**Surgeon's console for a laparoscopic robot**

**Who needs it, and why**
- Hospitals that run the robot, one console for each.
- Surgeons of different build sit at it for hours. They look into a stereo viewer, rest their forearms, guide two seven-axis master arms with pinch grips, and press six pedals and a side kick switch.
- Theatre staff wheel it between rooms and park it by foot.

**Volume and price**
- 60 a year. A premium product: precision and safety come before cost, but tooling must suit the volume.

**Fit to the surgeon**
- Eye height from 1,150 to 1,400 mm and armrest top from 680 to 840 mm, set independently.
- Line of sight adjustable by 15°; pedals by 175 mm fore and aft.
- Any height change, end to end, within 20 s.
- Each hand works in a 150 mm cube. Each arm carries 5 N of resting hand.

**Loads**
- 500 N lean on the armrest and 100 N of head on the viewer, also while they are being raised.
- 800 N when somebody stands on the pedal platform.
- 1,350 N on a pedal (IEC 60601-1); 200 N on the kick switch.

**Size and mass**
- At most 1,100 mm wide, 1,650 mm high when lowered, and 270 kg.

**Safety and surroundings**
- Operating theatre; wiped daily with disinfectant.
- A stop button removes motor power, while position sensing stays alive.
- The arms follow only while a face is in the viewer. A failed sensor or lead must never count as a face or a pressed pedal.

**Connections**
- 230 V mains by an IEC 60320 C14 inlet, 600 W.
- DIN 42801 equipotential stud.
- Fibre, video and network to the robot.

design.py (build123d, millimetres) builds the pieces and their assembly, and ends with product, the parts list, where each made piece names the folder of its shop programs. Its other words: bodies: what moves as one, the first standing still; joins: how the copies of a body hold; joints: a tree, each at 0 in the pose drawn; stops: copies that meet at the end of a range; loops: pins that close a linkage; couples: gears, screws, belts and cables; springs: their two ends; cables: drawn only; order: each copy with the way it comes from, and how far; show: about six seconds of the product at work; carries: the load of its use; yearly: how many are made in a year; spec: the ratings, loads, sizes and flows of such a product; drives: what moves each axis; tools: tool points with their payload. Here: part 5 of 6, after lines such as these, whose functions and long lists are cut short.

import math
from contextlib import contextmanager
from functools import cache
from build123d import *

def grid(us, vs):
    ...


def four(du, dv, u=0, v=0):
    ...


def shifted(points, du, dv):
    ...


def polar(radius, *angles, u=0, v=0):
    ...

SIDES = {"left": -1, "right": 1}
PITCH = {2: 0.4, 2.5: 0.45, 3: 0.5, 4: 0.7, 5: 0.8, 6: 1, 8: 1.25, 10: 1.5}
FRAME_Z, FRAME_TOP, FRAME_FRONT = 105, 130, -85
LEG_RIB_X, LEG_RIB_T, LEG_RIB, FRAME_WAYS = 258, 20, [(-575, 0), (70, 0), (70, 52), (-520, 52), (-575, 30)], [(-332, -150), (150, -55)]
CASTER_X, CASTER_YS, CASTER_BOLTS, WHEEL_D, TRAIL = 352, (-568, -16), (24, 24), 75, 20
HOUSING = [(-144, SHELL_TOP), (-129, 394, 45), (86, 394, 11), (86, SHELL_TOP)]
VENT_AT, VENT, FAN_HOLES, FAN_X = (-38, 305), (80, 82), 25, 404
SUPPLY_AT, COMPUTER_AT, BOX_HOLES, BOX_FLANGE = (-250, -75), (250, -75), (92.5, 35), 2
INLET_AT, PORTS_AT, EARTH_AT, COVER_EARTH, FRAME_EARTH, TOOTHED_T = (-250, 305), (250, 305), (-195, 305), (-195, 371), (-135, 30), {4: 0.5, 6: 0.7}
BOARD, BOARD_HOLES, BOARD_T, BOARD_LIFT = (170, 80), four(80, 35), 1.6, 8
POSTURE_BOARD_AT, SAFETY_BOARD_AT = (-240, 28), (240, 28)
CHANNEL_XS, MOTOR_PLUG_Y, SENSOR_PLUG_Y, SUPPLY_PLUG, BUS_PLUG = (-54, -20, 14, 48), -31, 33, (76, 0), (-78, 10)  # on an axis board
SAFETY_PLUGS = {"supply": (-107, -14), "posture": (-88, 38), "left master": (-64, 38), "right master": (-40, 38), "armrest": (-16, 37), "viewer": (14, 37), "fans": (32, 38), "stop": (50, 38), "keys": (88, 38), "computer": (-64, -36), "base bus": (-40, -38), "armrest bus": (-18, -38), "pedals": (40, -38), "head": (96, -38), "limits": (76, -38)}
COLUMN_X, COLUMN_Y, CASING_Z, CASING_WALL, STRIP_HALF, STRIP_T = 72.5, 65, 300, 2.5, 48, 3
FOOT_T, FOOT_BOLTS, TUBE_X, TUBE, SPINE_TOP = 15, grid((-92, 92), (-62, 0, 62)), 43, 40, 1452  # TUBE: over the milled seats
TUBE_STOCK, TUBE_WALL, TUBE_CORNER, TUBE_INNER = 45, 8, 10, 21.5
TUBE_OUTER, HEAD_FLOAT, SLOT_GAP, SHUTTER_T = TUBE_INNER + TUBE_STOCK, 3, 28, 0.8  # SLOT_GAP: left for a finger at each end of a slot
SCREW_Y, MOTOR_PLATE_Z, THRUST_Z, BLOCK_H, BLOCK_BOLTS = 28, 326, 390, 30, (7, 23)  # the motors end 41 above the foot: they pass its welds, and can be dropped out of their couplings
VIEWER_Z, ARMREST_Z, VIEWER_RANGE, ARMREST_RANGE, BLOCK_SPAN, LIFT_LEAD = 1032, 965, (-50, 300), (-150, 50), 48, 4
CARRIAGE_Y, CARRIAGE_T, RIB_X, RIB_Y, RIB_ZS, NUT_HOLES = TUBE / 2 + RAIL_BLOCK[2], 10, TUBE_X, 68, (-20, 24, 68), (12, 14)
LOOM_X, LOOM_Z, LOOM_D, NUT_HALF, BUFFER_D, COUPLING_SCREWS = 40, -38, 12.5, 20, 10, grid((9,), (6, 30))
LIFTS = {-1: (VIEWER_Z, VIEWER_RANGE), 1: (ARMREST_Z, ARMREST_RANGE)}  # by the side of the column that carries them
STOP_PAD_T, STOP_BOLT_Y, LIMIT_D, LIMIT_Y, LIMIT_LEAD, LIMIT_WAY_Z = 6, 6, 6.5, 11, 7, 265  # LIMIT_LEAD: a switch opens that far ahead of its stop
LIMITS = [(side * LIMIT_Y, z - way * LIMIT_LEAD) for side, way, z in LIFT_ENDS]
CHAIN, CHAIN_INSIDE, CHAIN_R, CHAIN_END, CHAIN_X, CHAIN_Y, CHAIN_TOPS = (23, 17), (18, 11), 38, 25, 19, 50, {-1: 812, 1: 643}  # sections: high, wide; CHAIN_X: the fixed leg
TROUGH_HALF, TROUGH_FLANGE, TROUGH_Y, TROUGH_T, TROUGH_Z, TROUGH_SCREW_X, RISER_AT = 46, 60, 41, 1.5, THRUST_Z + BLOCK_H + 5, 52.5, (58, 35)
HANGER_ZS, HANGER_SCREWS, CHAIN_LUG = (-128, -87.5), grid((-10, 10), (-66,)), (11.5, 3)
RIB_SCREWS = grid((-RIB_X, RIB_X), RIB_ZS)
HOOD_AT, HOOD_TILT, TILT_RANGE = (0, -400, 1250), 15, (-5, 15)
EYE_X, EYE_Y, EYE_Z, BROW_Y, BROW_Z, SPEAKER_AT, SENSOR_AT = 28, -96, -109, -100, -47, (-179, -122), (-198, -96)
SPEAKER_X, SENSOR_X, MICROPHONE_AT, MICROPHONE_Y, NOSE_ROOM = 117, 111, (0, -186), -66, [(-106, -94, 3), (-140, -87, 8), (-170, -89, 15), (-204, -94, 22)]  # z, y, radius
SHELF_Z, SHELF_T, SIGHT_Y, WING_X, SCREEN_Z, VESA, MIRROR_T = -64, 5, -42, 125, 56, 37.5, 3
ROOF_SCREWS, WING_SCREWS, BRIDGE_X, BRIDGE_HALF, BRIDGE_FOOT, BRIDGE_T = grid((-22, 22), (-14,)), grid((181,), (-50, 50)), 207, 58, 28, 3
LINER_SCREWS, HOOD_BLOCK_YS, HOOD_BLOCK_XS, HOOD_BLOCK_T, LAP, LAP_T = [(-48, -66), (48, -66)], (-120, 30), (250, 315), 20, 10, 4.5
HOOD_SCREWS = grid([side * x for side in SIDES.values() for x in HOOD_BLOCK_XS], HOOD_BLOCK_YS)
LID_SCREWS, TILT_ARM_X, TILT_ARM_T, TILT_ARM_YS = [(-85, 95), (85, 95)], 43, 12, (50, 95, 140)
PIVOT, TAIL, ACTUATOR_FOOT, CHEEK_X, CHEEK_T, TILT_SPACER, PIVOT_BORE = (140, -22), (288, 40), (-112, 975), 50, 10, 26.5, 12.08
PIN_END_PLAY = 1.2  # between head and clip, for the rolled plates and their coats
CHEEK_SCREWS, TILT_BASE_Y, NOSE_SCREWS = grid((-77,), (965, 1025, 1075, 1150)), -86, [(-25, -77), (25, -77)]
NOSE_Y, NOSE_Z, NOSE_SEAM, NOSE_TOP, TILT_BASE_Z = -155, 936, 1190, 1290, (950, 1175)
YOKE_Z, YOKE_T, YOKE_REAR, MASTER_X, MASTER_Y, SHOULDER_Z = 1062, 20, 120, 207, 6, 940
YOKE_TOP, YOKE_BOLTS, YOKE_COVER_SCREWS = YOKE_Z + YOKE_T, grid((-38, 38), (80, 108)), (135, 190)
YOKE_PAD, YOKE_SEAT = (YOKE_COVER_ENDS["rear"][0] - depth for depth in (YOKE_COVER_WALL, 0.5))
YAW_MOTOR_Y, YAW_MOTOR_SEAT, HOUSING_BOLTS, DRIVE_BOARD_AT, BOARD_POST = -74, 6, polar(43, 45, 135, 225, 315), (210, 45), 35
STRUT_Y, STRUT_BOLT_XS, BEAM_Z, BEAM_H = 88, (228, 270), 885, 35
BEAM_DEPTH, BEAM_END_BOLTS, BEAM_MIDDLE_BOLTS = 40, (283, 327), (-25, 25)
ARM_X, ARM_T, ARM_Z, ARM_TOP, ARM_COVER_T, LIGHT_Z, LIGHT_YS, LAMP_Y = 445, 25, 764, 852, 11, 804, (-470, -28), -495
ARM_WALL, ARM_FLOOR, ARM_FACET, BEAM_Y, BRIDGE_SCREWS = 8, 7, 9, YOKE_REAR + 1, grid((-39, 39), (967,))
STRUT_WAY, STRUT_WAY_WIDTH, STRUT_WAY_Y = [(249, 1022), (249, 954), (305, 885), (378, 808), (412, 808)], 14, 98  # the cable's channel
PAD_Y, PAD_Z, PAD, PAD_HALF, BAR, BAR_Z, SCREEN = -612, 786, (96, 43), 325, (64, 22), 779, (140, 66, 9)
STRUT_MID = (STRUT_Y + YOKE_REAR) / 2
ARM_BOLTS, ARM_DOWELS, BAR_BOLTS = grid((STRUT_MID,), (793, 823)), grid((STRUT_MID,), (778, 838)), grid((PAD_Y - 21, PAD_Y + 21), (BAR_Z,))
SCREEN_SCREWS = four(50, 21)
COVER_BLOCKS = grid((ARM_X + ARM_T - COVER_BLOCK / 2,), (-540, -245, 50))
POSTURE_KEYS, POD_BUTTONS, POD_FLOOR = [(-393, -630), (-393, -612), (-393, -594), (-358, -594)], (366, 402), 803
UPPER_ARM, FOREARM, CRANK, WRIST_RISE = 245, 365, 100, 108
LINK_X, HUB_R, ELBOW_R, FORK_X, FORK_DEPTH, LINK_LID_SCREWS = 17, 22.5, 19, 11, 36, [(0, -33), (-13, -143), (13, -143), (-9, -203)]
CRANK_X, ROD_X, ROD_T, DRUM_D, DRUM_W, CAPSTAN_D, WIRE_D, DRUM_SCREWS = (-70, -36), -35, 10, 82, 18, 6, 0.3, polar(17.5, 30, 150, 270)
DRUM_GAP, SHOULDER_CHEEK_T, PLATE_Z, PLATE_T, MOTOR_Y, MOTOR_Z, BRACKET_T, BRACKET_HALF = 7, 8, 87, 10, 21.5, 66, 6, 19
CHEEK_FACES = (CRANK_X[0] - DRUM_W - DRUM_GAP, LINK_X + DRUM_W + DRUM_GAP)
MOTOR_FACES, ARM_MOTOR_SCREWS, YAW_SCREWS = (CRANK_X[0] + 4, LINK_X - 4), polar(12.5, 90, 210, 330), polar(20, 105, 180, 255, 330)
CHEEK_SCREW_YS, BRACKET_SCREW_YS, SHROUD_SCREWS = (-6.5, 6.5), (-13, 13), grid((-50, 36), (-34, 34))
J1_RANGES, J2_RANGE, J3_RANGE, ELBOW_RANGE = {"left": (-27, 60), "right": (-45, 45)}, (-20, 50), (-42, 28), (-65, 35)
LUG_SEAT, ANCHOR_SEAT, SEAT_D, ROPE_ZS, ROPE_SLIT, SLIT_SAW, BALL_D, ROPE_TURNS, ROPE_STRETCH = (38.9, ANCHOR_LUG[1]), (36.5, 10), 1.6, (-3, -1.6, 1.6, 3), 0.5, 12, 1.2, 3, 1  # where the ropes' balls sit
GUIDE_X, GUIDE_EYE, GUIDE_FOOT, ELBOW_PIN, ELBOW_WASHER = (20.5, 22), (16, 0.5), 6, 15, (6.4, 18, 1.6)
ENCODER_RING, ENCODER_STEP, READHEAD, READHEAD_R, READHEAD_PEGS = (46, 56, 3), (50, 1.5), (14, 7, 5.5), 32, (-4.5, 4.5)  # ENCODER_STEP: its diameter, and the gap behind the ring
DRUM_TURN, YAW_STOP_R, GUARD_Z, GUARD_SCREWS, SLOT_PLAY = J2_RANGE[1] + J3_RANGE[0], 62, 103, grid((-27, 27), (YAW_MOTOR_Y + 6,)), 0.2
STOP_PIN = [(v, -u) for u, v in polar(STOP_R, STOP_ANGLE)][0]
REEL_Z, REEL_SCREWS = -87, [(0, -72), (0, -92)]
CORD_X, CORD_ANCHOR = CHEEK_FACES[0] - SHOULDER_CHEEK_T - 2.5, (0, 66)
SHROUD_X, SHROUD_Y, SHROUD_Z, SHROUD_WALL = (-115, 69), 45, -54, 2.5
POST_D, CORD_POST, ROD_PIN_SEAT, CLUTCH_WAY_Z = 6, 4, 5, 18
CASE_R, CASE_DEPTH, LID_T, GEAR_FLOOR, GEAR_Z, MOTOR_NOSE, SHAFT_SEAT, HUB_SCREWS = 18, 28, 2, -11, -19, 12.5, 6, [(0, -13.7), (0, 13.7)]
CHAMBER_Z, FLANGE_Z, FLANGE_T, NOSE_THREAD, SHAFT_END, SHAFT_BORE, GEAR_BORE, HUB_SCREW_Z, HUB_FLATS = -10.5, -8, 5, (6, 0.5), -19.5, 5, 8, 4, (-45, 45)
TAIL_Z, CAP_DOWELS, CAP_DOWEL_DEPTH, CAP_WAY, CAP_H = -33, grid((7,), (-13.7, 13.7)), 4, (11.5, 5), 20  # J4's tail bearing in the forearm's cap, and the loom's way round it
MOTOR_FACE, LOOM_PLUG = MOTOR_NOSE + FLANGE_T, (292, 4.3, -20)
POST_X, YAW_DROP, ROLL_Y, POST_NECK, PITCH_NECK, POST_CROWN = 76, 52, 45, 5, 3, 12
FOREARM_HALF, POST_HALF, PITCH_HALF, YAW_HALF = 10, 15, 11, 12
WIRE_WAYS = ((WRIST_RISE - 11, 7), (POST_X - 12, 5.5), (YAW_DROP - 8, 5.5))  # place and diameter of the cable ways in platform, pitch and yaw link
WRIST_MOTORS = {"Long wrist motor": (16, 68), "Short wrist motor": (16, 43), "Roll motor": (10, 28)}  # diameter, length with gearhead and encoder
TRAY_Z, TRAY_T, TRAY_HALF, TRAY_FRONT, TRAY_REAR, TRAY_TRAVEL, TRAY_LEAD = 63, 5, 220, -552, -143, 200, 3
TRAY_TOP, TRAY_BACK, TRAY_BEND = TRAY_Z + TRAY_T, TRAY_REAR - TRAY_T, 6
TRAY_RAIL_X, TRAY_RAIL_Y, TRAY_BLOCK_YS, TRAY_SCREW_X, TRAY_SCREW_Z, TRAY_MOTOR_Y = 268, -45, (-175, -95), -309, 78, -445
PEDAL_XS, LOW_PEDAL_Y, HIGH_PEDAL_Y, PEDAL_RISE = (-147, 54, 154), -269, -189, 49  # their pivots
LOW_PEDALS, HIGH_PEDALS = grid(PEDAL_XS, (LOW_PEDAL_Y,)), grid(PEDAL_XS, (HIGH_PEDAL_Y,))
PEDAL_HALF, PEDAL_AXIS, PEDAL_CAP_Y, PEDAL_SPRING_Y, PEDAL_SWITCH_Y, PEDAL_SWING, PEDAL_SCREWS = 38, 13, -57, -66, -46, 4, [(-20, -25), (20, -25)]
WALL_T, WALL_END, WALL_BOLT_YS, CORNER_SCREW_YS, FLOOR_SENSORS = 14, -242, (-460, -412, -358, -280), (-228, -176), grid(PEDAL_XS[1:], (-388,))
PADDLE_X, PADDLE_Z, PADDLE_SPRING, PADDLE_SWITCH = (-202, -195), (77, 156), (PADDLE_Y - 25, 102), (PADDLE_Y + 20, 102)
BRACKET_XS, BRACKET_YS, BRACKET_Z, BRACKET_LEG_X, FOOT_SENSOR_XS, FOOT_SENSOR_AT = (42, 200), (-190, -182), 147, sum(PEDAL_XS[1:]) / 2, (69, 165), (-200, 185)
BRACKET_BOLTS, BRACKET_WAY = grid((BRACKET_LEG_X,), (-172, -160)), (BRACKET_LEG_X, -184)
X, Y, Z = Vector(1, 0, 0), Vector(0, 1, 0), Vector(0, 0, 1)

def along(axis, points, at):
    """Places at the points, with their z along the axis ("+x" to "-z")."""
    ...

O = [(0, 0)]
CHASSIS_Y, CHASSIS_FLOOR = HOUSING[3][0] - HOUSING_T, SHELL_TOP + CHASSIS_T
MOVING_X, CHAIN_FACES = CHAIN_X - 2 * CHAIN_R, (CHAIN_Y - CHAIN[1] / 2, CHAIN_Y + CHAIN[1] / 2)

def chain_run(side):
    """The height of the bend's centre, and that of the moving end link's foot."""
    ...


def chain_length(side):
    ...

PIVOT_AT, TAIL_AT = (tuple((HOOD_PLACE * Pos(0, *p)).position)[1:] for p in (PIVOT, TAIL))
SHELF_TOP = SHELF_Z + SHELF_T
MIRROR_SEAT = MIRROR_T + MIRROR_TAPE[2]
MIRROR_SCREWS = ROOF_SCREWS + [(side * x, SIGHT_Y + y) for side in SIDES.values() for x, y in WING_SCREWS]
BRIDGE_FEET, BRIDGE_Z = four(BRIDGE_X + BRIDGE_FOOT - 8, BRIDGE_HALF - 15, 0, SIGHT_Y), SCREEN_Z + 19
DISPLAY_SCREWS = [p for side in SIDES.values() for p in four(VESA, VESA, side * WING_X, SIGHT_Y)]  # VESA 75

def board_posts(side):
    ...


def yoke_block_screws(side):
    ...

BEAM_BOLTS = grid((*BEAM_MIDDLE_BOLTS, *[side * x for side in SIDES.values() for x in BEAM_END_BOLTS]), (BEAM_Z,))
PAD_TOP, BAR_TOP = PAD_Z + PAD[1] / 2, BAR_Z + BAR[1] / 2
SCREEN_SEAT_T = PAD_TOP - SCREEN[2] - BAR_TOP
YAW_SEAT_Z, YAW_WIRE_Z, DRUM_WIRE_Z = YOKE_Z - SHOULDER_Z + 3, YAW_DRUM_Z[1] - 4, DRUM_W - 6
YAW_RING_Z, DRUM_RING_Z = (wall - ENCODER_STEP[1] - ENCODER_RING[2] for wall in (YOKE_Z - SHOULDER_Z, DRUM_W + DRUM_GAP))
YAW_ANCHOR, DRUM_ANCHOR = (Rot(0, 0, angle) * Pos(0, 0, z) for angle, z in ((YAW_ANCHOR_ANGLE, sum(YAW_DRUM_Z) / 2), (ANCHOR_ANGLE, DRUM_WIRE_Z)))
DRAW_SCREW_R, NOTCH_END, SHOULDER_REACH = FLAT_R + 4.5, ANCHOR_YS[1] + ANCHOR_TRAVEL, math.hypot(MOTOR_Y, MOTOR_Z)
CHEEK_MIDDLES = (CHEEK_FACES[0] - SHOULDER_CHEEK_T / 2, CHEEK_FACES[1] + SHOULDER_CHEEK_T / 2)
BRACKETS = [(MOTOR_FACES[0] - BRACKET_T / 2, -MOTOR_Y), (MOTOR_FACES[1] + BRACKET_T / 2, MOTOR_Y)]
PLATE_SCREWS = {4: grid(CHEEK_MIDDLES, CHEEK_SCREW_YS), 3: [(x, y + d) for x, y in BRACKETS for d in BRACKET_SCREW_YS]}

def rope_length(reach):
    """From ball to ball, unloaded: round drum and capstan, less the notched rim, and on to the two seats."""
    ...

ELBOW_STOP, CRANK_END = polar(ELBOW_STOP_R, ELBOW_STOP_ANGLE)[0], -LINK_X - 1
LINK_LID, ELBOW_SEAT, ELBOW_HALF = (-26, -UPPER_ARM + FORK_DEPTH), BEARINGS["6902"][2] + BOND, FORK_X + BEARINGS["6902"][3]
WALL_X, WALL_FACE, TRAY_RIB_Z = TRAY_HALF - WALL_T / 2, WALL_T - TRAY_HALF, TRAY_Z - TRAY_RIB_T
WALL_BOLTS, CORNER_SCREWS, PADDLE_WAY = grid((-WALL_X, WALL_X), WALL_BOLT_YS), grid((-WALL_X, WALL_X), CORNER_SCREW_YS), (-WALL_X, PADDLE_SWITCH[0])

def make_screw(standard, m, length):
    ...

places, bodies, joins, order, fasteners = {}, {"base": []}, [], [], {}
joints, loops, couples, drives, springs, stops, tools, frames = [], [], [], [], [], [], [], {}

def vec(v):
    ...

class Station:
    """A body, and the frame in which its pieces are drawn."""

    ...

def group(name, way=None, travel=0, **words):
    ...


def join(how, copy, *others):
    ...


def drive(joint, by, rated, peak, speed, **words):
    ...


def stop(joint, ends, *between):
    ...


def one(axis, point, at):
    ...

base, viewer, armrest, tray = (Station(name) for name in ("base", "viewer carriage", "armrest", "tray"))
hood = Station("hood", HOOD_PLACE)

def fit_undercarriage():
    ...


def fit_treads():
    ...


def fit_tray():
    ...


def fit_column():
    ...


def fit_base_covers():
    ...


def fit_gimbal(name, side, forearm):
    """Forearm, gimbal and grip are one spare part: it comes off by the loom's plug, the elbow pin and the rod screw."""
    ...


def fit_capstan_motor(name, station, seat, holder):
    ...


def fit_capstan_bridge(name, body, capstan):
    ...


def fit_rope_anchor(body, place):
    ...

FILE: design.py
def fit_master(name, side):
    """Every screw of a master is set with threadlocker."""
    origin = Pos(side * MASTER_X, MASTER_Y, SHOULDER_Z)
    mount = Station("armrest", origin)
    shoulder, upper, crank = (Station(f"{name} {part}", origin) for part in ("shoulder", "upper link", "crank"))
    rod = Station(f"{name} rod", origin * Location(Plane((ROD_X, -CRANK, 0), -Z, X)))
    forearm = Station(f"{name} forearm", origin * Location(Plane((0, -FOREARM, CASE_DEPTH / 2 + 1 - UPPER_ARM), Y, Z)))
    top = PLATE_Z + PLATE_T
    with group(f"{name} J1 housing", Z, 50):
        housing = mount.put("Yaw housing", Pos(0, 0, YOKE_Z - SHOULDER_Z))
        mount.put("Joint readhead", Pos(0, READHEAD_R, YOKE_Z - SHOULDER_Z) * Rot(180, 0, 0), to=(housing, "glue"))
    mount.screws("ISO4762 M6x25", "+z", HOUSING_BOLTS, YOKE_Z - SHOULDER_Z + 30)
    with group(f"{name} master", -Z, 90):
        plate = shoulder.put("Shoulder plate")
        pin = shoulder.put("Dowel 10x45", Pos(-YAW_STOP_R, 0, PLATE_Z), to=(plate, "press"))
        stop(f"{name} J1", J1_RANGES[name], pin, "Yoke plate-1")
        seats = [Location(Plane((x, y, MOTOR_Z), Y * s, X * s)) for x, y, s in zip(MOTOR_FACES, (-MOTOR_Y, MOTOR_Y), (-1, 1))]
        brackets = shoulder.put("Motor bracket", seats, -Z)
        shoulder.screws("ISO4762 M3x12", "+z", PLATE_SCREWS[3], top - 5)
        spindle = shoulder.put("Yaw shaft")
        shoulder.screws("ISO10642 M5x20", "-z", YAW_SCREWS, PLATE_Z)
        fit_rope_anchor(shoulder.body, origin * YAW_ANCHOR)
        shoulder.put("Joint encoder ring", Pos(0, 0, YAW_RING_Z), to=(spindle, "glue"))
        motors = []
        for axis, seat, bracket in zip(("J3", "J2"), seats, brackets):
            motors.append(fit_capstan_motor(f"{name} {axis}", shoulder, seat, bracket))
            fit_capstan_bridge(f"{name} {axis}", shoulder.body, motors[-1][1])
        shoulder.put("Loom guide", way=-Z)
        shoulder.screws("ISO7380 M3x12", "-z", BRACKETS[1:], MOTOR_Z - BRACKET_HALF - GUIDE_FOOT)
        drums = []
        with group(f"{name} arm", -Z, 90):
            shoulder.put("Axle", Rot(0, 90, 0))
            for station, piece, face, far, s in ((crank, "Crank", CRANK_X[0], CRANK_X[1], -1), (upper, "Upper link", LINK_X, -LINK_X, 1)):
                seat, axis = Location(Plane((face, 0, 0), -Z, X * s)) * Rot(0, 0, DRUM_TURN * (s > 0)), "+x" if s > 0 else "-x"
                with group(f"{name} {piece.lower()}", X * s, 130):
                    link = station.put(piece)
                    if s > 0:
                        upper.put("Balancer", way=-X)
                        upper.screws("ISO4762 M4x10", "+x", REEL_SCREWS, 3 - LINK_X, 45)
                        upper.put("Grommet", one("+y", (0, -47), HUB_R - 0.6), travel=10, to=(link, "press"))
                        upper.put("Grommet", one("-z", (0, 8), LINK_LID[1] - 0.5), travel=10, to=(link, "press"))
                        upper.put("Link lid", way=X)
                        upper.screws("ISO10642 M2x6", "+x", LINK_LID_SCREWS, LINK_X)
                    else:
                        # The spiral spring gives 4.1 N m at the low end of J3 and 3.7 at the high end, against 3.4 to 4.3 of forearm and gimbal: the motor holds 0.5 at most, and 2.1 with the payload
                        spring, arbor = shoulder.put("Elbow spring", way=-X, travel=40, moving=(crank, "Spring arbor", Location()))
                        join("glue", arbor, link)
                        peg = crank.put("Dowel 5x12", one("+x", ELBOW_STOP, CRANK_END - 7.5), to=(link, "press"))
                    drums.append(station.put("Drum", seat))
                    Station(station.body, origin * seat).screws("ISO4762 M4x16", "+z", DRUM_SCREWS, 8)
                    fit_rope_anchor(station.body, origin * seat * DRUM_ANCHOR)
                    station.put("Joint encoder ring", seat * Pos(0, 0, DRUM_RING_Z), to=(drums[-1], "glue"))
                    station.bearing("6802", seat * Pos(0, 0, DRUM_W - 5), shoulder, drums[-1])
                    shoulder.put("Hub sleeve", one(axis, (0, 0), far + 5 * s), X * -s)
                    station.bearing("6802", one(axis, (0, 0), far), shoulder, link, X * -s)
                shoulder.put("End spacer", seat * Pos(0, 0, DRUM_W))
                if s < 0:
                    shoulder.put("Middle spacer", one("+x", (0, 0), far), travel=100)
        stop(f"{name} elbow", ELBOW_RANGE, peg, link)
        for middle, s, drum, joint, span in zip(CHEEK_MIDDLES, (-1, 1), drums, ("J3", "J2"), (J3_RANGE, J2_RANGE)):
            axis = "+x" if s > 0 else "-x"
            with group(f"{name} cheek {s}", X * s, 30):
                cheek = shoulder.put("Shoulder cheek", Pos(middle, 0) * Rot(0, 0, 90 - 90 * s))
                pin = shoulder.put("Dowel 8x22" if s > 0 else "Dowel 8x35", one("-x" if s > 0 else "+x", (s * STOP_PIN[0], STOP_PIN[1]), middle + s * SHOULDER_CHEEK_T / 2), to=(cheek, "press"))
                stop(f"{name} {joint}", span, drum, pin)
                join("press", pin, *[spring] * (s < 0))
                shoulder.put("Joint readhead", Location(Plane((middle - s * SHOULDER_CHEEK_T / 2, 0, READHEAD_R), Y, X * -s)), to=(cheek, "glue"))
            shoulder.screws("ISO10642 M6x16", axis, O, middle + s * SHOULDER_CHEEK_T / 2)
        shoulder.put("Cord post", one("-x", CORD_ANCHOR, CHEEK_FACES[0] - SHOULDER_CHEEK_T - CORD_POST))
        shoulder.screws("ISO4762 M4x14", "+z", PLATE_SCREWS[4], top - 5)
        for axis, (unit, capstan), drum, x, y in zip(("J3", "J2"), motors, drums, (CRANK_X[0] - DRUM_WIRE_Z, LINK_X + DRUM_WIRE_Z), (-MOTOR_Y, MOTOR_Y)):
            wire = shoulder.put("Shoulder wire", Location(Plane((x, 0, 0), (0, y, MOTOR_Z), X)), in_place="wound")
            couples.append({"follows": f"{name} {axis} motor", "drive": f"{name} {axis}", "between": [capstan, drum], "belt": wire})
            drive(f"{name} {axis}", unit, 2.2, 7.3, 180)
        shoulder.put("Front shroud", way=-Y, travel=130)
        shoulder.put("Rear shroud", way=Y)
        shoulder.screws("ISO7380 M3x8", "+z", SHROUD_SCREWS, top + SHROUD_WALL)
        elbow = (0, -UPPER_ARM)
        with group(f"{name} forearm", -Y, 60):
            arm = fit_gimbal(name, side, forearm)
            forearm.put("Grommet", Pos(FOREARM - 34, 0), travel=10, to=(arm, "press"))
            forearm.put("Forearm pad", Rot(0, 0, 90 - 90 * side), Y * -side, 15, (arm, "glue"))
        lower = Station(forearm.body, origin)
        for s, axis in ((-1, "-x"), (1, "+x")):
            lower.put("Elbow washer", one(axis, elbow, s * FOREARM_HALF), -Z)
            upper.bearing("6902", one(axis, elbow, s * FORK_X), lower, link)  # the compound cures once the pin is tight
        lower.put("Elbow pin", one("+x", elbow, ELBOW_HALF))
        lower.put("Large washer M6", one("-x", elbow, -ELBOW_HALF), travel=15)
        lower.screws("ISO7380 M6x12", "-x", [elbow], -ELBOW_HALF - ELBOW_WASHER[2])
        with group(f"{name} rod", -Y, 40):
            bar = rod.put("Rod")
            for x, station in ((0, crank), (UPPER_ARM, forearm)):
                for z, way in ((0, -Z), (5, Z)):
                    rod.bearing("686", Pos(x, 0, z), station, bar, way)
        crank.put("Crank screw", one("+x", (-CRANK, 0), ROD_X + ROD_T))
        lower.put("Rod spacer", one("+x", (-CRANK, -UPPER_ARM), ROD_X + ROD_T), -Z)
        lower.put("Rod screw", one("-x", (-CRANK, -UPPER_ARM), ROD_X))
    for z in (0, 13):
        join("press", spindle, mount.bearing("6006", Pos(0, 0, YAW_SEAT_Z + z), shoulder, housing, travel=50))  # j5 journal under the lock nut, drawn at its nominal size
    shoulder.put("Lock nut", Pos(0, 0, YAW_SEAT_Z + 26))
    unit, capstan = fit_capstan_motor(f"{name} J1", mount, Pos(0, YAW_MOTOR_Y, YOKE_Z - SHOULDER_Z + YAW_MOTOR_SEAT) * Rot(180, 0, 0), "Yoke plate-1")
    wire = mount.put("Yaw wire", Pos(0, 0, YAW_WIRE_Z) * Rot(0, 0, -90), in_place="wound")
    mount.put("Wire guard", way=-Y, travel=100)
    mount.screws("ISO7380 M3x8", "-z", GUARD_SCREWS, YOKE_Z - SHOULDER_Z - 3)
    fit_capstan_bridge(f"{name} J1", mount.body, capstan)
    couples.append({"follows": f"{name} J1 motor", "drive": f"{name} J1", "between": [capstan, spindle], "belt": wire})
    drive(f"{name} J1", unit, 2.2, 3, 180)
    shoulder.joint(f"{name} J1", armrest, (0, 0, 0), Z, J1_RANGES[name])
    upper.joint(f"{name} J2", shoulder, (0, 0, 0), -X, J2_RANGE)
    crank.joint(f"{name} J3", shoulder, (CRANK_X[1], 0, 0), -X, J3_RANGE)
    lower.joint(f"{name} elbow", upper, (0, *elbow), -X, ELBOW_RANGE)
    rod.joint(f"{name} rod", crank, (0, 0, ROD_T / 2), Z)
    loops.append({"between": [rod.body, forearm.body], "at": rod.point(UPPER_ARM, 0, ROD_T / 2), "axis": [1, 0, 0]})

def fit_armrest():
    armrest.put("Yoke back", way=Y)
    armrest.screws("ISO4762 M6x35", "+y", [(x, ARMREST_Z + z) for x, z in RIB_SCREWS], RIB_Y + 25, 70)
    armrest.put("Yoke plate", way=Y, travel=200)
    armrest.screws("ISO4762 M8x35", "+z", YOKE_BOLTS, YOKE_TOP)
    for name, side in SIDES.items():
        fit_master(name, side)
    for name, side in SIDES.items():
        with group(f"{name} strut", Y, 50):
            strut = armrest.put(f"{name.title()} strut")
            armrest.put("Dowel 10x20", along("+x" if side > 0 else "-x", ARM_DOWELS, side * (ARM_X + ARM_FLOOR - 20)), to=(strut, "press"))
            armrest.put("Strut lid", Pos(0, YOKE_REAR + 0.5) * Rot(0, 0, 90 - 90 * side) * Rot(90, 0, 0), Y, to=(strut, "glue"))
        armrest.screws("ISO4762 M8x35", "+z", [(side * x, STRUT_MID) for x in STRUT_BOLT_XS], YOKE_TOP)
        z, at = YOKE_TOP, (side * DRIVE_BOARD_AT[0], DRIVE_BOARD_AT[1])
        for board in ("Axis board", "Wrist board"):
            armrest.put("Board post", along("+z", board_posts(side), z))
            armrest.put(board, Pos(*at, z + BOARD_POST))
            z += BOARD_POST + BOARD_T
        armrest.screws("ISO7380 M3x8", "+z", board_posts(side), z)
        with group(f"{name} yoke cover", Z, 230):
            front = armrest.put(f"{name.title()} front yoke cover")
            armrest.put("Yoke cover block", along("+z", yoke_block_screws(side), YOKE_TOP), Y, to=(front, "glue"))
            armrest.put(f"{name.title()} rear yoke cover", way=Y, to=(front, "glue"))
        armrest.screws("TAPPING 4.2x38", "-z", yoke_block_screws(side), YOKE_Z, 130)
        armrest.screws("ISO7380 M4x12", "+y", [(side * x, YOKE_Z + YOKE_T / 2) for x in YOKE_COVER_SCREWS], YOKE_SEAT)
    armrest.put("Cross beam", Pos(0, BEAM_Y), Y)
    armrest.screws("ISO10642 M8x55", "+y", BEAM_BOLTS, BEAM_Y + BEAM_DEPTH)
    armrest.put("Bridge cover", travel=30)
    armrest.screws("ISO7380 M4x12", "+y", BRIDGE_SCREWS, YOKE_REAR + 4)
    for name, side in SIDES.items():
        axis, outer = "+x" if side > 0 else "-x", ARM_X + ARM_T + ARM_COVER_T
        if side > 0:
            with group("armrest bar", X, 40):
                bar = armrest.put("Armrest bar", Pos(0, PAD_Y, BAR_Z))
                seat = armrest.put("Screen seat", Pos(0, PAD_Y, BAR_TOP))
                armrest.screws("ISO10642 M4x16", "+z", shifted(SCREEN_SCREWS, 0, PAD_Y), BAR_TOP + SCREEN_SEAT_T)
                armrest.put("Touchscreen", Pos(0, PAD_Y, PAD_TOP - SCREEN[2]), to=(seat, "glue"))
                armrest.put("Armrest pad", Pos(0, PAD_Y, PAD_Z), to=(bar, "glue"))
                pod = armrest.put("Left pod", Pos(0, PAD_Y, PAD_Z), -X, 140)
                armrest.put("Posture key", along("+z", POSTURE_KEYS, POD_FLOOR), to=(pod, "snap"))  # lifts, tilt and tray run only while a key is held
                with group("right pod", X, 140):
                    armrest.put("Right pod", Pos(0, PAD_Y, PAD_Z))
                    for button, x in zip(("Power button", "Stop button"), POD_BUTTONS):
                        armrest.put(button, Pos(x, PAD_Y, POD_FLOOR))
                        armrest.put("Panel nut", Pos(x, PAD_Y, POD_FLOOR - 6), path=[[0, 0, -22], [120, 0, 0]])
        arm = armrest.put(f"{name.title()} side arm", way=X * side)
        armrest.screws("ISO4762 M8x25", axis, ARM_BOLTS, side * (ARM_X + ARM_FLOOR), 50)
        armrest.put("Corner blend", Pos(side * ARM_X, STRUT_Y) * Rot(0, 0, 225 - 45 * side), Z, to=(arm, "glue"))
    for name, side in SIDES.items():
        axis = "+x" if side > 0 else "-x"
        armrest.screws("ISO4762 M8x25", axis, BAR_BOLTS, side * (ARM_X + ARM_FLOOR), 50)
        blocks = [(side * x, y) for x, y in COVER_BLOCKS]
        with group(f"{name} arm cover", X * side, 40):
            cover = armrest.put(f"{name.title()} arm cover")
            armrest.put("Cover block", along("+z", blocks, ARM_Z + ARM_WALL), X * -side, to=(cover, "glue"))
        armrest.screws("ISO10642 M4x16", "-z", blocks, ARM_Z)
        armrest.put("Light strip", one(axis, (sum(LIGHT_YS) / 2, LIGHT_Z), side * (outer - 4)), to=(cover, "glue"))
        armrest.put("Status lamp", one(axis, (LAMP_Y, LIGHT_Z), side * (outer - 4)), to=(cover, "glue"))


def fit_viewer():
    viewer.put("Tilt base", way=-Y)
    viewer.screws("ISO4762 M6x16", "-y", [(x, VIEWER_Z + z) for x, z in RIB_SCREWS], TILT_BASE_Y + 7)
    for axis, side in (("-x", -1), ("+x", 1)):
        viewer.put("Tilt cheek", Location(Plane((side * (CHEEK_X + CHEEK_T / 2) - CHEEK_T / 2, 0, 0), Y, X)), X * side, 15)
        viewer.screws("ISO7380 M6x20", axis, CHEEK_SCREWS, side * (CHEEK_X + CHEEK_T))
    line = Vector(0, *TAIL_AT) - Vector(0, *ACTUATOR_FOOT)
    case, ram = (Station(body, Location(Plane((0, *at), X, line))) for body, at in (("tilt actuator", ACTUATOR_FOOT), ("tilt ram", TAIL_AT)))
    unit = case.put("Tilt actuator", way=-Y, moving=(ram, "Tilt actuator rod", Location()))

    def pin(station, piece, at, half, eye=None):
        if eye:
            station.put("Tilt spacer", [one("+x", at, eye + 0.2), one("-x", at, -eye - 0.2)], -Y)
        station.put(piece, one("+x", at, half), travel=2 * half + 10)
        station.put("Retaining clip", one("-x", at, -half - PIN_END_PLAY - 0.05) * Rot(0, 0, 90), Y * -1, 20)

    def glass(piece, face, mount):
        tape = hood.put("Mirror tape", face * Pos(0, 0, -MIRROR_SEAT), travel=20, to=(mount, "glue"))
        hood.put(piece, face * Pos(0, 0, -MIRROR_T), travel=20, to=(tape, "glue"))

    pin(viewer, "Tilt pin", ACTUATOR_FOOT, CHEEK_X + CHEEK_T, 23)
    with group("optics", -Y, 250):
        hood.put("Optics shelf")
        for side, axis in ((-1, "-x"), (1, "+x")):
            arm = hood.put("Tilt arm", Pos(side * TILT_ARM_X, 0))
            hood.put("Pivot bush", one(axis, PIVOT, side * (TILT_ARM_X - TILT_ARM_T / 2)), to=(arm, "press"))
            hood.screws("ISO4762 M5x16", "-z", grid((side * TILT_ARM_X,), TILT_ARM_YS), SHELF_Z)
        with group("roof mirrors", hood.way(-Z), 40):
            mount = hood.put("Roof mirror mount")
            for side in SIDES.values():
                glass("Roof mirror", Location(Plane((side * (EYE_X + 8), SIGHT_Y + 8, EYE_Z), (side, 1, 0), (side, -1, 0))), mount)
        for name, side in SIDES.items():
            seat = Pos(0, SIGHT_Y) * Rot(0, 0, 90 - 90 * side)
            with group(f"{name} wing mirror", hood.way(-Z), 40):
                mount = hood.put("Wing mirror mount", seat)
                glass("Wing mirror", seat * Location(Plane((WING_X + 7, 0, EYE_Z + 7), Y, (-1, 0, 1))), mount)
        hood.screws("TAPPING 4.2x16", "+z", MIRROR_SCREWS, SHELF_TOP)
        with group("displays", hood.way(Z), 60):
            hood.put("Display bridge")
            hood.put("Display", [Location(Plane((side * WING_X, SIGHT_Y, BRIDGE_Z), Y, -Z)) for side in SIDES.values()], travel=160)
            hood.screws("ISO7380 M4x10", "+z", DISPLAY_SCREWS, BRIDGE_Z + BRIDGE_T)
        hood.screws("ISO7380 M4x8", "+z", BRIDGE_FEET, SHELF_TOP + BRIDGE_T)
        with group("liner", hood.way(-Y), 90):
            liner = hood.put("Face liner")
            holder = hood.put("Eyepiece carrier", way=Y, to=(liner, "glue"))
            hood.put("Brow pad", way=-Y, to=(holder, "glue"))
            hood.put("Eyepiece", [Pos(x, 0) for x in (-EYE_X, EYE_X)], Y, to=(holder, "glue"))
            hood.put("Microphone", one("+y", MICROPHONE_AT, MICROPHONE_Y), to=(holder, "glue"))
            for (name, side), axis in zip(SIDES.items(), ("-x", "+x")):
                mount = hood.put(f"{name.title()} speaker mount", way=X * side, to=(liner, "glue"))
                hood.put("Speaker", one(axis, SPEAKER_AT, side * (SPEAKER_X - 5)), to=(mount, "glue"))
                hood.put("Head sensor", one(axis, SENSOR_AT, side * (SENSOR_X - 14)), to=(mount, "glue"))
        hood.screws("TAPPING 4.2x16", "-z", LINER_SCREWS, SHELF_Z)
    pin(viewer, "Tilt pin", PIVOT_AT, CHEEK_X + CHEEK_T)
    pin(Station("hood"), "Tail pin", TAIL_AT, TILT_ARM_X + TILT_ARM_T / 2, 10)
    viewer.put("Nose cover", path=[[0, 0, -400], [0, -700, 0]])
    viewer.screws("ISO4762 M4x12", "-z", NOSE_SCREWS, TILT_BASE_Z[0] - 4, 30)
    viewer.put("Nose cap", travel=120)
    viewer.screws("ISO4762 M4x12", "+z", NOSE_SCREWS, TILT_BASE_Z[1] + 4, 130)
    for name, side in SIDES.items():
        with group(f"{name} hood shell", X * side, 450):
            shell = hood.put(f"{name.title()} hood shell")
            hood.put("Hood block", [Pos(0, y) * Rot(0, 0, 90 - 90 * side) for y in HOOD_BLOCK_YS], X * -side, to=(shell, "glue"))
            for end in ("front", "rear"):
                hood.put(f"{name.title()} {end} lap", way=X * -side, to=(shell, "glue"))
            if side < 0:
                hood.put("Keel lap", to=(shell, "glue"))
    hood.screws("TAPPING 4.2x16", "+z", HOOD_SCREWS, SHELF_TOP)
    with group("hood lid", path=[hood.way((0, -3, 14)), hood.way((0, 0, 250))]):
        lid = hood.put("Hood lid")
        hood.put("Lid bracket", way=-Z, to=(lid, "glue"))
    hood.screws("TAPPING 4.2x16", "-z", LID_SCREWS, SHELF_Z, 130)
    hood.joint("viewer tilt", viewer, (0, *PIVOT), X, TILT_RANGE)
    case.joint("tilt actuator", viewer, (0, 0, 0), X)
    ram.joint("tilt ram", case, (0, 0, 0), Z, kind="slide")
    loops.append({"between": [ram.body, hood.body], "at": [0, *TAIL_AT], "axis": [1, 0, 0]})
    drive("viewer tilt", unit, 90, 120, 3, brake=True)


for fit in (fit_undercarriage, fit_column, fit_tray, fit_base_covers, fit_treads, fit_viewer, fit_armrest):
    fit()


# Cables. Each runs through points given in the frames of the bodies that hold it.
cables, TIE_PITCH = [], 45


def cable(d, *legs, finish="black rubber"):
    """legs: a body and its points, in turn. Long runs are tied down every TIE_PITCH."""
    through = []
    for body, points in zip(legs[::2], legs[1::2]):
        points = [Vector(p) for p in points]
        runs = [(a, b, math.ceil((b - a).length / TIE_PITCH)) for a, b in zip(points, points[1:])]
        through += [[body, frames[body].point(p)] for p in [a + (b - a) * (k / ties) for a, b, ties in runs for k in range(ties)] + points[-1:]]
    cables.append({"d": d, "finish": finish, "through": through})


def pair(d, *legs):
    """Two leads side by side, in a way of that width."""
    for share, colour in ((-0.17, "black plastic"), (0.17, "red plastic")):
        cable(0.55 * d, *[leg if isinstance(leg, str) else [Vector(p) + Vector(d, d, d) * share for p in leg] for leg in legs], finish=colour)


def plug(board, at, lean=(0, 0)):
    """The last three points of a lead that comes down onto a board's plug."""
    x, y, z = board[0] + at[0], board[1] + at[1], board[2] + BOARD_T
    return [(x + lean[0], y + lean[1], z + 24), (x, y, z + 11), (x, y, z)]


POSTURE_BOARD, SAFETY_BOARD = ((*at, CHASSIS_FLOOR + BOARD_LIFT) for at in (POSTURE_BOARD_AT, SAFETY_BOARD_AT))


def posture_cables(d, x, lean, body, points, *legs):
    """A posture drive's motor cable, from its channel of the board, and the sensor lead that runs with it."""
    motor = plug(POSTURE_BOARD, (x, MOTOR_PLUG_Y), lean)[::-1]
    cable(d, body, motor + points, *legs)
    cable(2, body, plug(POSTURE_BOARD, (x, SENSOR_PLUG_Y), (0, -5))[::-1] + motor[-1:] + points, *legs)


def wire_base():
    supply, computer = (*SUPPLY_AT, CHASSIS_FLOOR + 62), (*COMPUTER_AT, CHASSIS_FLOOR + 70)
    onto = lambda box, dx, dy=0: [(box[0] + dx, box[1] + dy + 14, box[2] + 26), (box[0] + dx, box[1] + dy, box[2] + 10), (box[0] + dx, box[1] + dy, box[2])]
    out = lambda board, at, lean=(0, 0): plug(board, at, lean)[::-1]
    inlet, stud = (INLET_AT[0], CHASSIS_Y - 60, INLET_AT[1]), (EARTH_AT[0], CHASSIS_Y - 14, EARTH_AT[1])
    for dx, colour in ((-10, "brown plastic"), (0, "blue plastic"), (10, "green plastic")):
        cable(2.8, "base", [(inlet[0] + dx, *inlet[1:]), (inlet[0] + dx, -20, inlet[2]), *onto(supply, dx)], finish=colour)
    cable(2.8, "base", [(inlet[0] + 24, 40, inlet[2]), (EARTH_AT[0] - 10, 45, EARTH_AT[1]), stud], finish="green plastic")
    cable(2.8, "base", [stud, (EARTH_AT[0] + 20, 40, 315), (-130, 25, 345), (-150, 15, 372), (COVER_EARTH[0], 45, COVER_EARTH[1]), (COVER_EARTH[0], HOUSING[3][0] - 10, COVER_EARTH[1])], finish="green plastic")
    cable(2.8, "base", [stud, (EARTH_AT[0] + 25, 45, 296), (-100, 20, 270), (-82, 20, 235), (-84, 22, 198), (-120, 28, 175), (*FRAME_EARTH, 150), (*FRAME_EARTH, FRAME_TOP + 2.7)], finish="green plastic")
    cable(7, "base", [*onto(supply, 80, -20)[::-1], (-100, -85, 290), (85, -85, 290), (118, -25, 285), *plug(SAFETY_BOARD, SAFETY_PLUGS["supply"], (-4, -6))])
    cable(4, "base", [*out(SAFETY_BOARD, SAFETY_PLUGS["computer"]), (190, -12, 300), *onto(computer, -45, 25)])
    cable(4, "base", [*onto(computer, 40, 25)[::-1], (280, 20, 308), (PORTS_AT[0] + 20, CHASSIS_Y - 24, PORTS_AT[1])])
    cable(6, "base", [*out(SAFETY_BOARD, SAFETY_PLUGS["posture"], (-8, 2)), (115, 70, 262), (-110, 70, 262), *plug(POSTURE_BOARD, SUPPLY_PLUG, (8, 4))])
    bus = out(SAFETY_BOARD, SAFETY_PLUGS["base bus"])
    cable(3, "base", [*bus, (212, -12, 300), *onto(computer, -20, 25)])
    cable(3, "base", [*bus, (160, 15, 285), (95, 72, 280), (-200, 72, 272), *plug(POSTURE_BOARD, BUS_PLUG, (8, 4))])
    for side, x in zip(SIDES.values(), CHANNEL_XS[3:1:-1]):
        posture_cables(5, x, (6, 0), "base", [(-110, side * 30, 255), (-70, side * 34, 240), (-21, side * SCREW_Y, 235)])
        pair(2.4, "base", [*out(SAFETY_BOARD, SAFETY_PLUGS["fans"]), *[(100, 74, 290), (-110, 74, 290), (-170, 60, 342), (-330, 50, 342)][: 4 * (side < 0)], (side * 375, 20, 335), (side * 385, -5, 330), (side * (FAN_X - 10), VENT_AT[0] + 26, VENT_AT[1] + 14)])
    (left, y), (right, rear) = FRAME_WAYS
    posture_cables(4, CHANNEL_XS[1], (6, -4), "base", [(-130, -15, 250), (-80, -55, 232), (-84, -58, 202), (-110, -60, 194), (-240, -70, 194), (-300, -105, 194), (left, y, 160), (left, y, 104), (left - 3, y - 8, 97), (-346, y - 30, 97), (-347, -450, 95), (TRAY_SCREW_X - 17, -480, TRAY_SCREW_Z)])
    under = TRAY_Z - 4
    fork = (0, TRAY_BACK - 20, under)
    cable(4, "base", [*out(SAFETY_BOARD, SAFETY_PLUGS["pedals"], (-6, -2)), (160, -16, 268), (110, -25, 255), (80, -55, 232), (84, -60, 200), (right - 15, rear, 175), (right, rear, 140), (right, rear, 95), (right, -10, 70), (90, 50, 64), (15, 10, 62)], "tray", [(0, TRAY_REAR + 12, under), fork])
    for (x, y), z in [(at, TRAY_TOP) for at in LOW_PEDALS] + [(at, TRAY_TOP + PEDAL_RISE) for at in HIGH_PEDALS]:
        pair(2, "tray", [fork, (0, y - 20, under - 1), (x - math.copysign(8, x), y - 14, under - 1), (x, y - 12, under), (x, y - 12, TRAY_Z + 2), (x, y - 12, z + 2), (x, y - 19, z + 7), (x, y + PEDAL_SWITCH_Y + 3.5, z + 7)])
    (x, y), z = PADDLE_WAY, PADDLE_SWITCH[1]
    pair(2, "tray", [fork, (0, -220, under), (x + 42, y, under - 2), (x + 30, y, TRAY_RIB_Z - 2), (x + 3, y, TRAY_RIB_Z - 2), (x, y, TRAY_RIB_Z + 4), (x, y, under), (x - 1, y, TRAY_TOP), (x - 3, y, TRAY_TOP + 6), (x - 3, y, z - 5), (x - 1, y, z)])
    (u, v), (eye, level) = BRACKET_WAY, FOOT_SENSOR_AT
    for (x, y), eye_x in zip(FLOOR_SENSORS, FOOT_SENSOR_XS):
        cable(2.2, "tray", [fork, (0, y + 75, under), (x, y + 60, under + 1), (x, y + 31, under + 2)])
        cable(2.2, "tray", [fork, (20, v + 4, under), (u - 8, v, under - 1), (u, v, under), (u, v, TRAY_Z + 2), (u, v, level - 4), (u + math.copysign(4, eye_x - u), v, level), (eye_x - math.copysign(3, eye_x - u), v, level), (eye_x, v - 4, level), (eye_x, eye, level)])


ROUND_COLUMN = {1: [(130, 44, 290)], -1: [(110, -76, 256), (-60, -76, 252), (-85, -55, 262)]}  # to the foot of each chain's riser
LANES = [(u, -2.7) for u in (-6, 0, 6)] + [(u, 3) for u in (-6.6, -2.2, 2.2, 6.6)]  # in a chain: three for cables of 5, four for thinner ones


def from_safety(name, y):
    """From a plug of the safety board to the foot of the column."""
    return plug(SAFETY_BOARD, SAFETY_PLUGS[name], (-8, 0))[::-1] + [(135, 0, 266)] * (y < 0) + ROUND_COLUMN[y]


def column_loop(side, y, lane, carriage, source=None):
    """From the base (the computer, if no source is given) up the riser and through the front (y = -1) or rear (y = 1) chain to the carriage's slot on that side."""
    source = source or [(240 - 10 * y, -55, CHASSIS_FLOOR + 70), (235 - 10 * y, -50, 305), *[(135, -70, 300)] * (y < 0), *ROUND_COLUMN[y]]
    (u, v), (z, (low, _)), (bend, foot), top, slot = LANES[lane], LIFTS[y], chain_run(y), CHAIN_TOPS[y], side * y
    (x0, y0), y1, middle = RISER_AT, CHAIN_Y + v, z + sum(HANGER_ZS) / 2
    arch = [(a, y0 + v + (CHAIN_Y - y0) * k / 4, b) for k, (a, b) in enumerate(polar((x0 - CHAIN_X) / 2 - u / 2, 0, 45, 90, 135, 180, u=(x0 + CHAIN_X + u) / 2, v=top + 10))]
    fixed = [(x0 + 14, y0 + v + 6, 275), (x0 - u, y0 + v, CASING_Z), (x0 - u, y0 + v, top - 25), *arch, *[(a, y1, b) for a, b in polar(CHAIN_R + u, *range(0, -181, -15), u=CHAIN_X - CHAIN_R, v=bend)], (MOVING_X - u, y1, foot + low - 3)]
    across = [(8 - RIB_X, y1, middle), (RIB_X - 18, y1, middle), (RIB_X - 5, 53, middle + 6)] if slot > 0 else []
    moving = [(MOVING_X - u, y1, foot), (MOVING_X - u, y1, foot + CHAIN_END + 4), (MOVING_X + 6 - u / 2, y1, middle - 5), *across, (slot * RIB_X, 55, z + HANGER_ZS[1]), (slot * RIB_X, 55, z - 56), (slot * RIB_X, 62, z + LOOM_Z - 3), (slot * LOOM_X, 76, z + LOOM_Z)]
    turned = lambda points: [(y * a, y * b, c) for a, b, c in points]
    return "base", source + turned(fixed), carriage, turned(moving)


def wire_column():
    for side, carriage in zip(LIFTS, (viewer, armrest)):
        foot, low = chain_run(side)[1], LIFTS[side][1][0]
        cable(CHAIN[1], "base", [(side * MOVING_X, side * CHAIN_Y, foot + low - 3)], carriage.body, [(side * MOVING_X, side * CHAIN_Y, foot)], finish="black plastic")  # the rest of the chain's moving leg
    for k, (y, z) in enumerate(LIMITS):  # a switch's 24 V and ground run twisted, beside its signal
        x, v = TUBE_X + 8 + 3 * (k % 2), math.copysign(12, y)
        pair(2.4, "base", [(TUBE_INNER + 15.5, y, z), (TUBE_X, 0.8 * y, z - 1), (x, v, z - 8), (x, v, LIMIT_WAY_Z + 25), (x, 0.1 * y, LIMIT_WAY_Z + 3), (TUBE_OUTER - TUBE_WALL, 0.07 * y, LIMIT_WAY_Z + k % 2 * 1.6 - 0.8), (TUBE_OUTER + 8, 0.07 * y, LIMIT_WAY_Z + k % 2 * 1.6 - 0.8), (130, 15, 275), (250, 20, 275), *plug(SAFETY_BOARD, SAFETY_PLUGS["limits"], (-8, 0))])


def wire_viewer():
    for side in SIDES.values():
        turned = lambda *points: [(side * x, y, z) for x, y, z in points]
        rise = turned((LOOM_X, -88, VIEWER_Z + LOOM_Z), (36, -100, 1008), (29, -100, 1050), (29, -102, 1120), (27, -128, 1150), (25, -185, 1168))
        shelf = turned((25, 145, -46), (25, 90, -42), (30, 66, -4), (56, 64, 6))
        cable(5, *column_loop(side, -1, 1 + side, viewer.body, side < 0 and from_safety("viewer", -1)), viewer.body, rise, "hood", shelf + turned((58, 96, 25), (60, 98, SCREEN_Z + 4), (60, SIGHT_Y + 122, SCREEN_Z + 10)))
        cable(3, "hood", [shelf[-1], *turned((20, 85, 20), (-60, 104, 35), (-70, 96, SCREEN_Z + 6), (-70, SIGHT_Y + 122, SCREEN_Z + 10))])
        down = [shelf[-1], *turned((64, 20, -48), (72, -50, -50), (76, -90, -52), (84, -120, -54), (118, -130, -68))]
        pair(2, "hood", down + turned((136, -140, -105), (SPEAKER_X + 9, SPEAKER_AT[0] + 8, SPEAKER_AT[1])))
        cable(2, *column_loop(side, -1, 4 + side, viewer.body, from_safety("head", -1)), viewer.body, rise, "hood", shelf[:-1] + down + turned((128, -170, -88), (SENSOR_X + 6, *SENSOR_AT)))
    pair(2, "hood", down + [(122, -122, -148), (90, -70, -165), (60, -52, -172), (8, -52, MICROPHONE_AT[1]), (0, MICROPHONE_Y + 5, MICROPHONE_AT[1])])
    source = [(-200, -14, 266), (-120, -16, 266), (-85, -55, 262)]
    posture_cables(3, CHANNEL_XS[0], (6, 0), *column_loop(-1, -1, 1, viewer.body, source), viewer.body, [(-LOOM_X, TILT_BASE_Y, VIEWER_Z + LOOM_Z), (-36, -100, 1008), (-38, -112, 1030)], "tilt actuator", [(-30, 0, 70), (-20, 0, 75)])

def wire_master(name, side, lower, upper):
    x0, y0, top = side * MASTER_X, MASTER_Y, YAW_SEAT_Z + 35
    shoulder, link, forearm = (f"{name} {part}" for part in ("shoulder", "upper link", "forearm"))
    start = lambda board, k, y: plug(board, (CHANNEL_XS[k], y), (0, -5))[::-1] + [(board[0] + CHANNEL_XS[k] * 0.8, y0 - 20, board[2] + 20)]
    shaft = lambda board, k, y, u, v: ("armrest", start(board, k, y) + [(x0 + u, y0 + v - 8, YOKE_TOP + 28)], shoulder, [(u, v, top - 5), (u, v, PLATE_Z - 1)])
    for d, y in ((3.5, MOTOR_PLUG_Y), (2, SENSOR_PLUG_Y)):  # each motor's cable, and the lead of its encoder
        cable(d, "armrest", start(lower, 0, y) + [(x0 - 30, y0 - 50, 1165), (x0 - 8, y0 + YAW_MOTOR_Y, 1170), (x0, y0 + YAW_MOTOR_Y, YOKE_Z + YAW_MOTOR_SEAT + 89)])
        cable(d, *shaft(lower, 1, y, -4, 2), shoulder, [(-12, 1, 83), (-72, 0.5, 83), (-86, 10, 79), (-87, MOTOR_Y, MOTOR_Z + 2), (MOTOR_FACES[1] - 89, MOTOR_Y, MOTOR_Z)])
        cable(d, *shaft(lower, 2, y, 3, -4), shoulder, [(11, -4, 84), (24, -6, 83), (34, -12, 76), (33, -MOTOR_Y, MOTOR_Z + 2), (MOTOR_FACES[0] + 89, -MOTOR_Y, MOTOR_Z)])
    # A readhead's six cores run as two twisted threes: 5 V, ground and select; clock, data and ground
    pair(2, "armrest", plug(lower, (CHANNEL_XS[0], SENSOR_PLUG_Y))[::-1] + [(side * 112, 60, 1135), (side * 98.5, 45, 1095), (side * 98.5, 45, YOKE_Z - 1), (side * 106, 50, YOKE_Z - 2), (side * 120, 76, YOKE_Z - 2), (x0 - side * 12, 76, YOKE_Z - 2), (x0 - side * 7, y0 + READHEAD_R + 3.5, YOKE_Z - 2.5)])
    for k, way, face in ((2, -1, CHEEK_FACES[0]), (1, 1, CHEEK_FACES[1])):
        pair(2, *shaft(lower, k, SENSOR_PLUG_Y, 5.5 * way, -1 + 2 * way), shoulder, [(12 * way, -1, 85), (face - 9 * way, -1, 85), (face - 1.5 * way, 0, 76), (face - 1.5 * way, 0, READHEAD_R + 3.5)])
    loom = start(upper, 1, MOTOR_PLUG_Y)[-1]
    for x, y in sorted(set(grid(CHANNEL_XS, (MOTOR_PLUG_Y, SENSOR_PLUG_Y))) - {(CHANNEL_XS[1], MOTOR_PLUG_Y)}):
        cable(1.8, "armrest", plug(upper, (x, y), (0, -5))[::-1] + [loom])
    # The wrist loom has 27 cores of 0.5 and 0.6 in a PTFE sleeve, and 22, 17, 12 and 5 of them pass J4 to J7. It passes between the motors, 7 inside the J2 ropes, and hangs in a bow behind the shoulder's hub; at the elbow it slides through the grommet, and draws on the wave in the link.
    x, y, z = LOOM_PLUG
    bow = [(3, 0.3, 84), (11, 0.5, 80), (15, 0.5, 74), (*GUIDE_EYE, 66), (*GUIDE_EYE, 48), (*GUIDE_EYE, 40), (14.5, 5, 34), (9, 17, 31)]
    wave = [(0, 24, -47), (0, 12, -48), (0, -5, -60), (-4, -12, -78), (0, 11, -100), (4, -11, -121), (2, 0, -140), (0, -9, -160), (0, 6, -182), (0, 8, -195)]
    elbow = [(FOREARM - 27, 0, 16), (FOREARM - 34, 0, 5), (FOREARM - 34, 0, -4), (FOREARM - 41, 2, -16), (x + 18, y, z)]
    cable(3.6, *shaft(upper, 1, MOTOR_PLUG_Y, 0, 0), shoulder, bow + [(2, 31, 24), (0, 40, -6), (0, 37, -34)], link, wave + [(0, 8, 33 - UPPER_ARM), (0, 1, 22 - UPPER_ARM)], forearm, elbow)
    joint = (MOTOR_FACE + 71, 4, -23)
    cable(3.6, forearm, [(x - 15, y, z), (x - 24, 4.7, -25), (100, 4.7, -25), joint])
    pair(1.2, forearm, [joint, (MOTOR_FACE + 70, 1, GEAR_Z - 1), (MOTOR_FACE + 68, 0, GEAR_Z)])
    beside, through = [(16, 6.7, -26.2)], [(0, 0, SHAFT_END - 1), (0, 0, SHAFT_SEAT - 1)]
    entry, readhead = [joint, (MOTOR_FACE + 70, 6.7, -26.2), *beside, (12.5, 5.5, -26.4), (*CAP_WAY, -29), (*CAP_WAY, -33), (*CAP_WAY, -38), (9.8, 4.2, -42), (5.8, 2.5, -43.8), (1.7, 0.7, -42), (0, 0, -38), (0, 0, TAIL_Z)], [*beside, (4, 7, -25), (-8, 5, -25), (-10, 0, SHAFT_END - 1)]
    before = forearm
    pair(1.4, forearm, readhead)
    for part, d, reach, x, motor, loop in (("platform", 3.2, POST_X, WIRE_WAYS[0][0], "Long wrist motor", -33), ("pitch link", 2.8, YAW_DROP, WIRE_WAYS[1][0], "Short wrist motor", -26.5), ("yaw link", 2.3, ROLL_Y, WIRE_WAYS[2][0] - 1, "Roll motor", -25)):
        body, fork, end = f"{name} {part}", (x, 0, -12), MOTOR_FACE + WRIST_MOTORS[motor][1]
        cable(d, before, entry + through, body, [(x + 3, 0, reach - 0.5), (x, 0, reach - 7), fork])
        pair(1.2, body, [fork, (max(x, end + 2), 0, GEAR_Z + 2), (end, 0, GEAR_Z)])
        pair(1.4, body, readhead)
        before, entry = body, [fork, (x, 5.5, -14), (x - 1, 6.7, -26.2), *beside, (8, 3.5, loop), (2, 0.7, loop + 1.5)]
    cable(1.4, before, entry[:-1] + [(3.2, 1.4, -25)])
    cable(1.4, f"{name} grip", [(0, 0, SHAFT_END + 5), (0, 0, 14.8)])
    for way in SIDES.values():
        pair(0.9, f"{name} grip", [(0, way * 2, CLUTCH_WAY_Z), (0, way * 7, CLUTCH_WAY_Z)])
    cable(0.8, link, [(CORD_X, 0, REEL_Z + 15)], shoulder, [(CORD_X, 0, CORD_ANCHOR[1] - POST_D / 2)], finish="steel")


def wire_armrest():
    bridge = {}
    for side in SIDES.values():
        bridge[side] = (side * 12, 97, YOKE_TOP + 9)
        rise = [(side * x, y, z) for x, y, z in ((38, 88, ARMREST_Z + LOOM_Z), (24, 100, 932), (8, 100, 960), (4, 98, 1000), (4, 98, YOKE_TOP - 5))]
        for d, lane, source in ((5, 2, "left master"), (5, 1, "right master"), (3, 6, "armrest")) if side < 0 else ((5, 0, None), (3, 5, "armrest bus")):
            cable(d, *column_loop(side, 1, lane, "armrest", source and from_safety(source, 1)), "armrest", rise + [bridge[side]])
    for name, side in SIDES.items():
        lower, upper = ((side * DRIVE_BOARD_AT[0], DRIVE_BOARD_AT[1], YOKE_TOP + BOARD_POST + k * (BOARD_POST + BOARD_T)) for k in (0, 1))
        for d, source, at, y in ((4, -1, SUPPLY_PLUG, 93), (3, 1, BUS_PLUG, 101)):
            x = lower[0] + at[0] + source * 16
            cable(d, "armrest", [bridge[source], (side * 60, y, YOKE_TOP + 15), (x - side * 14, y + 2, YOKE_TOP + 15), (x, 100, YOKE_TOP + 36), (x, 90, lower[2] + 22), (x, 70, lower[2] + 26), *plug(lower, at, (source * 6, 4))])
            cable(d, "armrest", [(x - side * 14, y + 2, YOKE_TOP + 3), (x, 100, YOKE_TOP + 36), (x, 102, upper[2] + 8), (x, 88, upper[2] + 26), *plug(upper, at, (source * 6, 4))])
        wire_master(name, side, lower, upper)
        turned = lambda *points: [(side * x, y, z) for x, y, z in points]
        x, y, z, inside = sum(STRUT_BOLT_XS) / 2, STRUT_MID + 4, (ARM_Z + ARM_TOP) / 2, ARM_X + ARM_FLOOR + 10
        pod = turned((ARM_X - 22, PAD_Y, BAR_Z + 2))
        strut = [bridge[1], *turned((60, 97, YOKE_TOP + 19), (x - 20, y, YOKE_TOP + 20), (x, y, YOKE_TOP + 2), *[(u, y, v) for u, v in STRUT_WAY[:-1]], (410, STRUT_MID, z), (ARM_X + 5, STRUT_MID, z), (inside, 88, z), (inside, PAD_Y + 16, BAR_Z + 12), (ARM_X + 5, PAD_Y, BAR_Z + 4)), *pod]
        fork = strut.index((side * (ARM_X + 5), STRUT_MID, z))  # the lights' leads leave the loom here
        cable(4, "armrest", strut[: fork + 1])
        cable(4, "armrest", strut[fork:])
        if side > 0:  # the stop button's four cores, and the ten of posture keys and power button
            cable(3, *column_loop(side, 1, 4, "armrest", from_safety("stop", 1)), "armrest", rise + strut + [(POD_BUTTONS[1] + 8, PAD_Y, BAR_Z + 2)], finish="yellow plastic")
            cable(3.5, *column_loop(side, 1, 3, "armrest", from_safety("keys", 1)), "armrest", rise + [bridge[side]])
        else:
            cable(4, "armrest", [*pod, (-20, PAD_Y, BAR_Z - 1), (-4, PAD_Y, BAR_Z + 4), (0, PAD_Y, PAD_TOP - SCREEN[2])])
        for at in (LIGHT_YS[0] + 6, LAMP_Y):
            pair(1.6, "armrest", turned((ARM_X + 5, STRUT_MID, z), (inside, 88, z), (inside, at + 20, 800), (inside + 2, at + 3, LIGHT_Z), (ARM_X + ARM_T, at, LIGHT_Z), (ARM_X + ARM_T + ARM_COVER_T - 4, at, LIGHT_Z)))
        for x, y, z in [(x, y, POD_FLOOR - 11) for x, y in POSTURE_KEYS] if side < 0 else [(x, PAD_Y, POD_FLOOR - 22) for x in POD_BUTTONS]:
            pair(1.6, "armrest", [*pod, (x + side * 10, PAD_Y, BAR_Z - 2), (x, PAD_Y, min(z - 2, BAR_TOP)), (x, y, z)])


for wire in (wire_base, wire_column, wire_viewer, wire_armrest):
    wire()


def copies(name, shape):
    return [place * shape for place in places[name]]


def screw_copies(name):
    return copies(name, make_screw(*fasteners[name][1:]))


def made(material, finish, folder=None, **words):
    return {"folder": folder, "material": material, "finish": finish, **words}


def bought(what, finish, grams, threads=None, **words):
    return {"bought": what, "finish": finish, "grams": grams, **({"threads": threads} if threads else {}), **words}


def tapped(m, points, a, b, axis="z", male=False, pitch=None):
    ends = lambda p, at: vec(one("+" + axis, p, at).position)
    return [{"male": male, "d": m, "pitch": pitch or PITCH[m], "from": ends(p, a), "to": ends(p, b)} for p in points]


WHITE, GREY, DARK, BLACK, SILVER, TRAY_GREY = "#eeeef0 paint", "#77777a paint", "#4c4c4e paint", "#242426 paint", "#b9b7b7 paint", "#6f6f71 paint"
AL, SHEET_AL, STEEL, STAINLESS, NYLON, ABS = "aluminium 6061-T6", "aluminium 5052-H32", "mild steel S235", "stainless steel 303", "PA12", "ABS V0"
WRIST_MOTOR_THREADS, BUTTON_THREAD = tapped(NOSE_THREAD[0], [(0, GEAR_Z)], MOTOR_NOSE + 0.5, MOTOR_FACE, "x", True, NOSE_THREAD[1]), tapped(16, O, 0, -12, male=True, pitch=1)
CASTER, SPIRAL, SLIP_RING, CONNECTOR = "central-locking swivel caster 75 mm, 150 kg, with cable guard and detent cam for an 11 mm hexagon", "spiral spring 1.15 x 21 in a steel case with arbor, wound to 4.1 N m, 6 N mm a degree", "miniature capsule slip ring, 6 ways, 1 A", "keyed circular nano connector, 28 ways, 1 A"
SHOULDER_ROPES, YAW_ROPES = (f"set of four pre-stretched tungsten wire ropes 7x37, {WIRE_D} mm, 150 N each, {rope_length(reach):.0f} mm between swaged balls of {BALL_D}" for reach in (SHOULDER_REACH, -YAW_MOTOR_Y))
CHAINS = {side: f"energy chain, {CHAIN_INSIDE[0]} x {CHAIN_INSIDE[1]} inside, R{CHAIN_R}, {chain_length(side):.0f} mm between its end links" for side in LIFTS}
pieces = {
    "Base frame": made(STEEL, DARK),
    "Leg rib": made(STEEL, DARK),
    "Leg panel": made(ABS, "#eeeef0 plastic"),
    "Base shell": made(ABS, "#eeeef0 plastic"),
    "Deck": made(ABS, "#77777a plastic"),
    "Deck cove": made(ABS, "#77777a plastic"),
    "Skirt": made(SHEET_AL, BLACK),
    "Skirt bracket": made(SHEET_AL, BLACK),
    "Leg block": made(NYLON, "white plastic"),
    "Kick panel": made(ABS, "#eeeef0 plastic"),
    "Left tread": made(NYLON, "#98989b paint"),
    "Right tread": made(NYLON, "#98989b paint"),
    "Tread post": made(AL, "aluminium"),
    "Brake lever": made(STEEL, "zinc steel"),
    "Brake rod": made("free-cutting steel 11SMnPb30", "zinc steel"),
    "Caster": bought(CASTER, BLACK, 600, tapped(8, four(*CASTER_BOLTS), FRAME_Z, FRAME_Z - 12)),
    "Caster fork": bought(CASTER, BLACK, 470),
    "Caster cam": bought(CASTER, "steel", 30),
    "Caster wheel": bought(CASTER, "black rubber", 300),
    "Spacer post": bought("hexagon spacer M5 x 80, male-female", "zinc steel", 52, tapped(5, O, 80, 63) + tapped(5, O, 0, -10, male=True)),
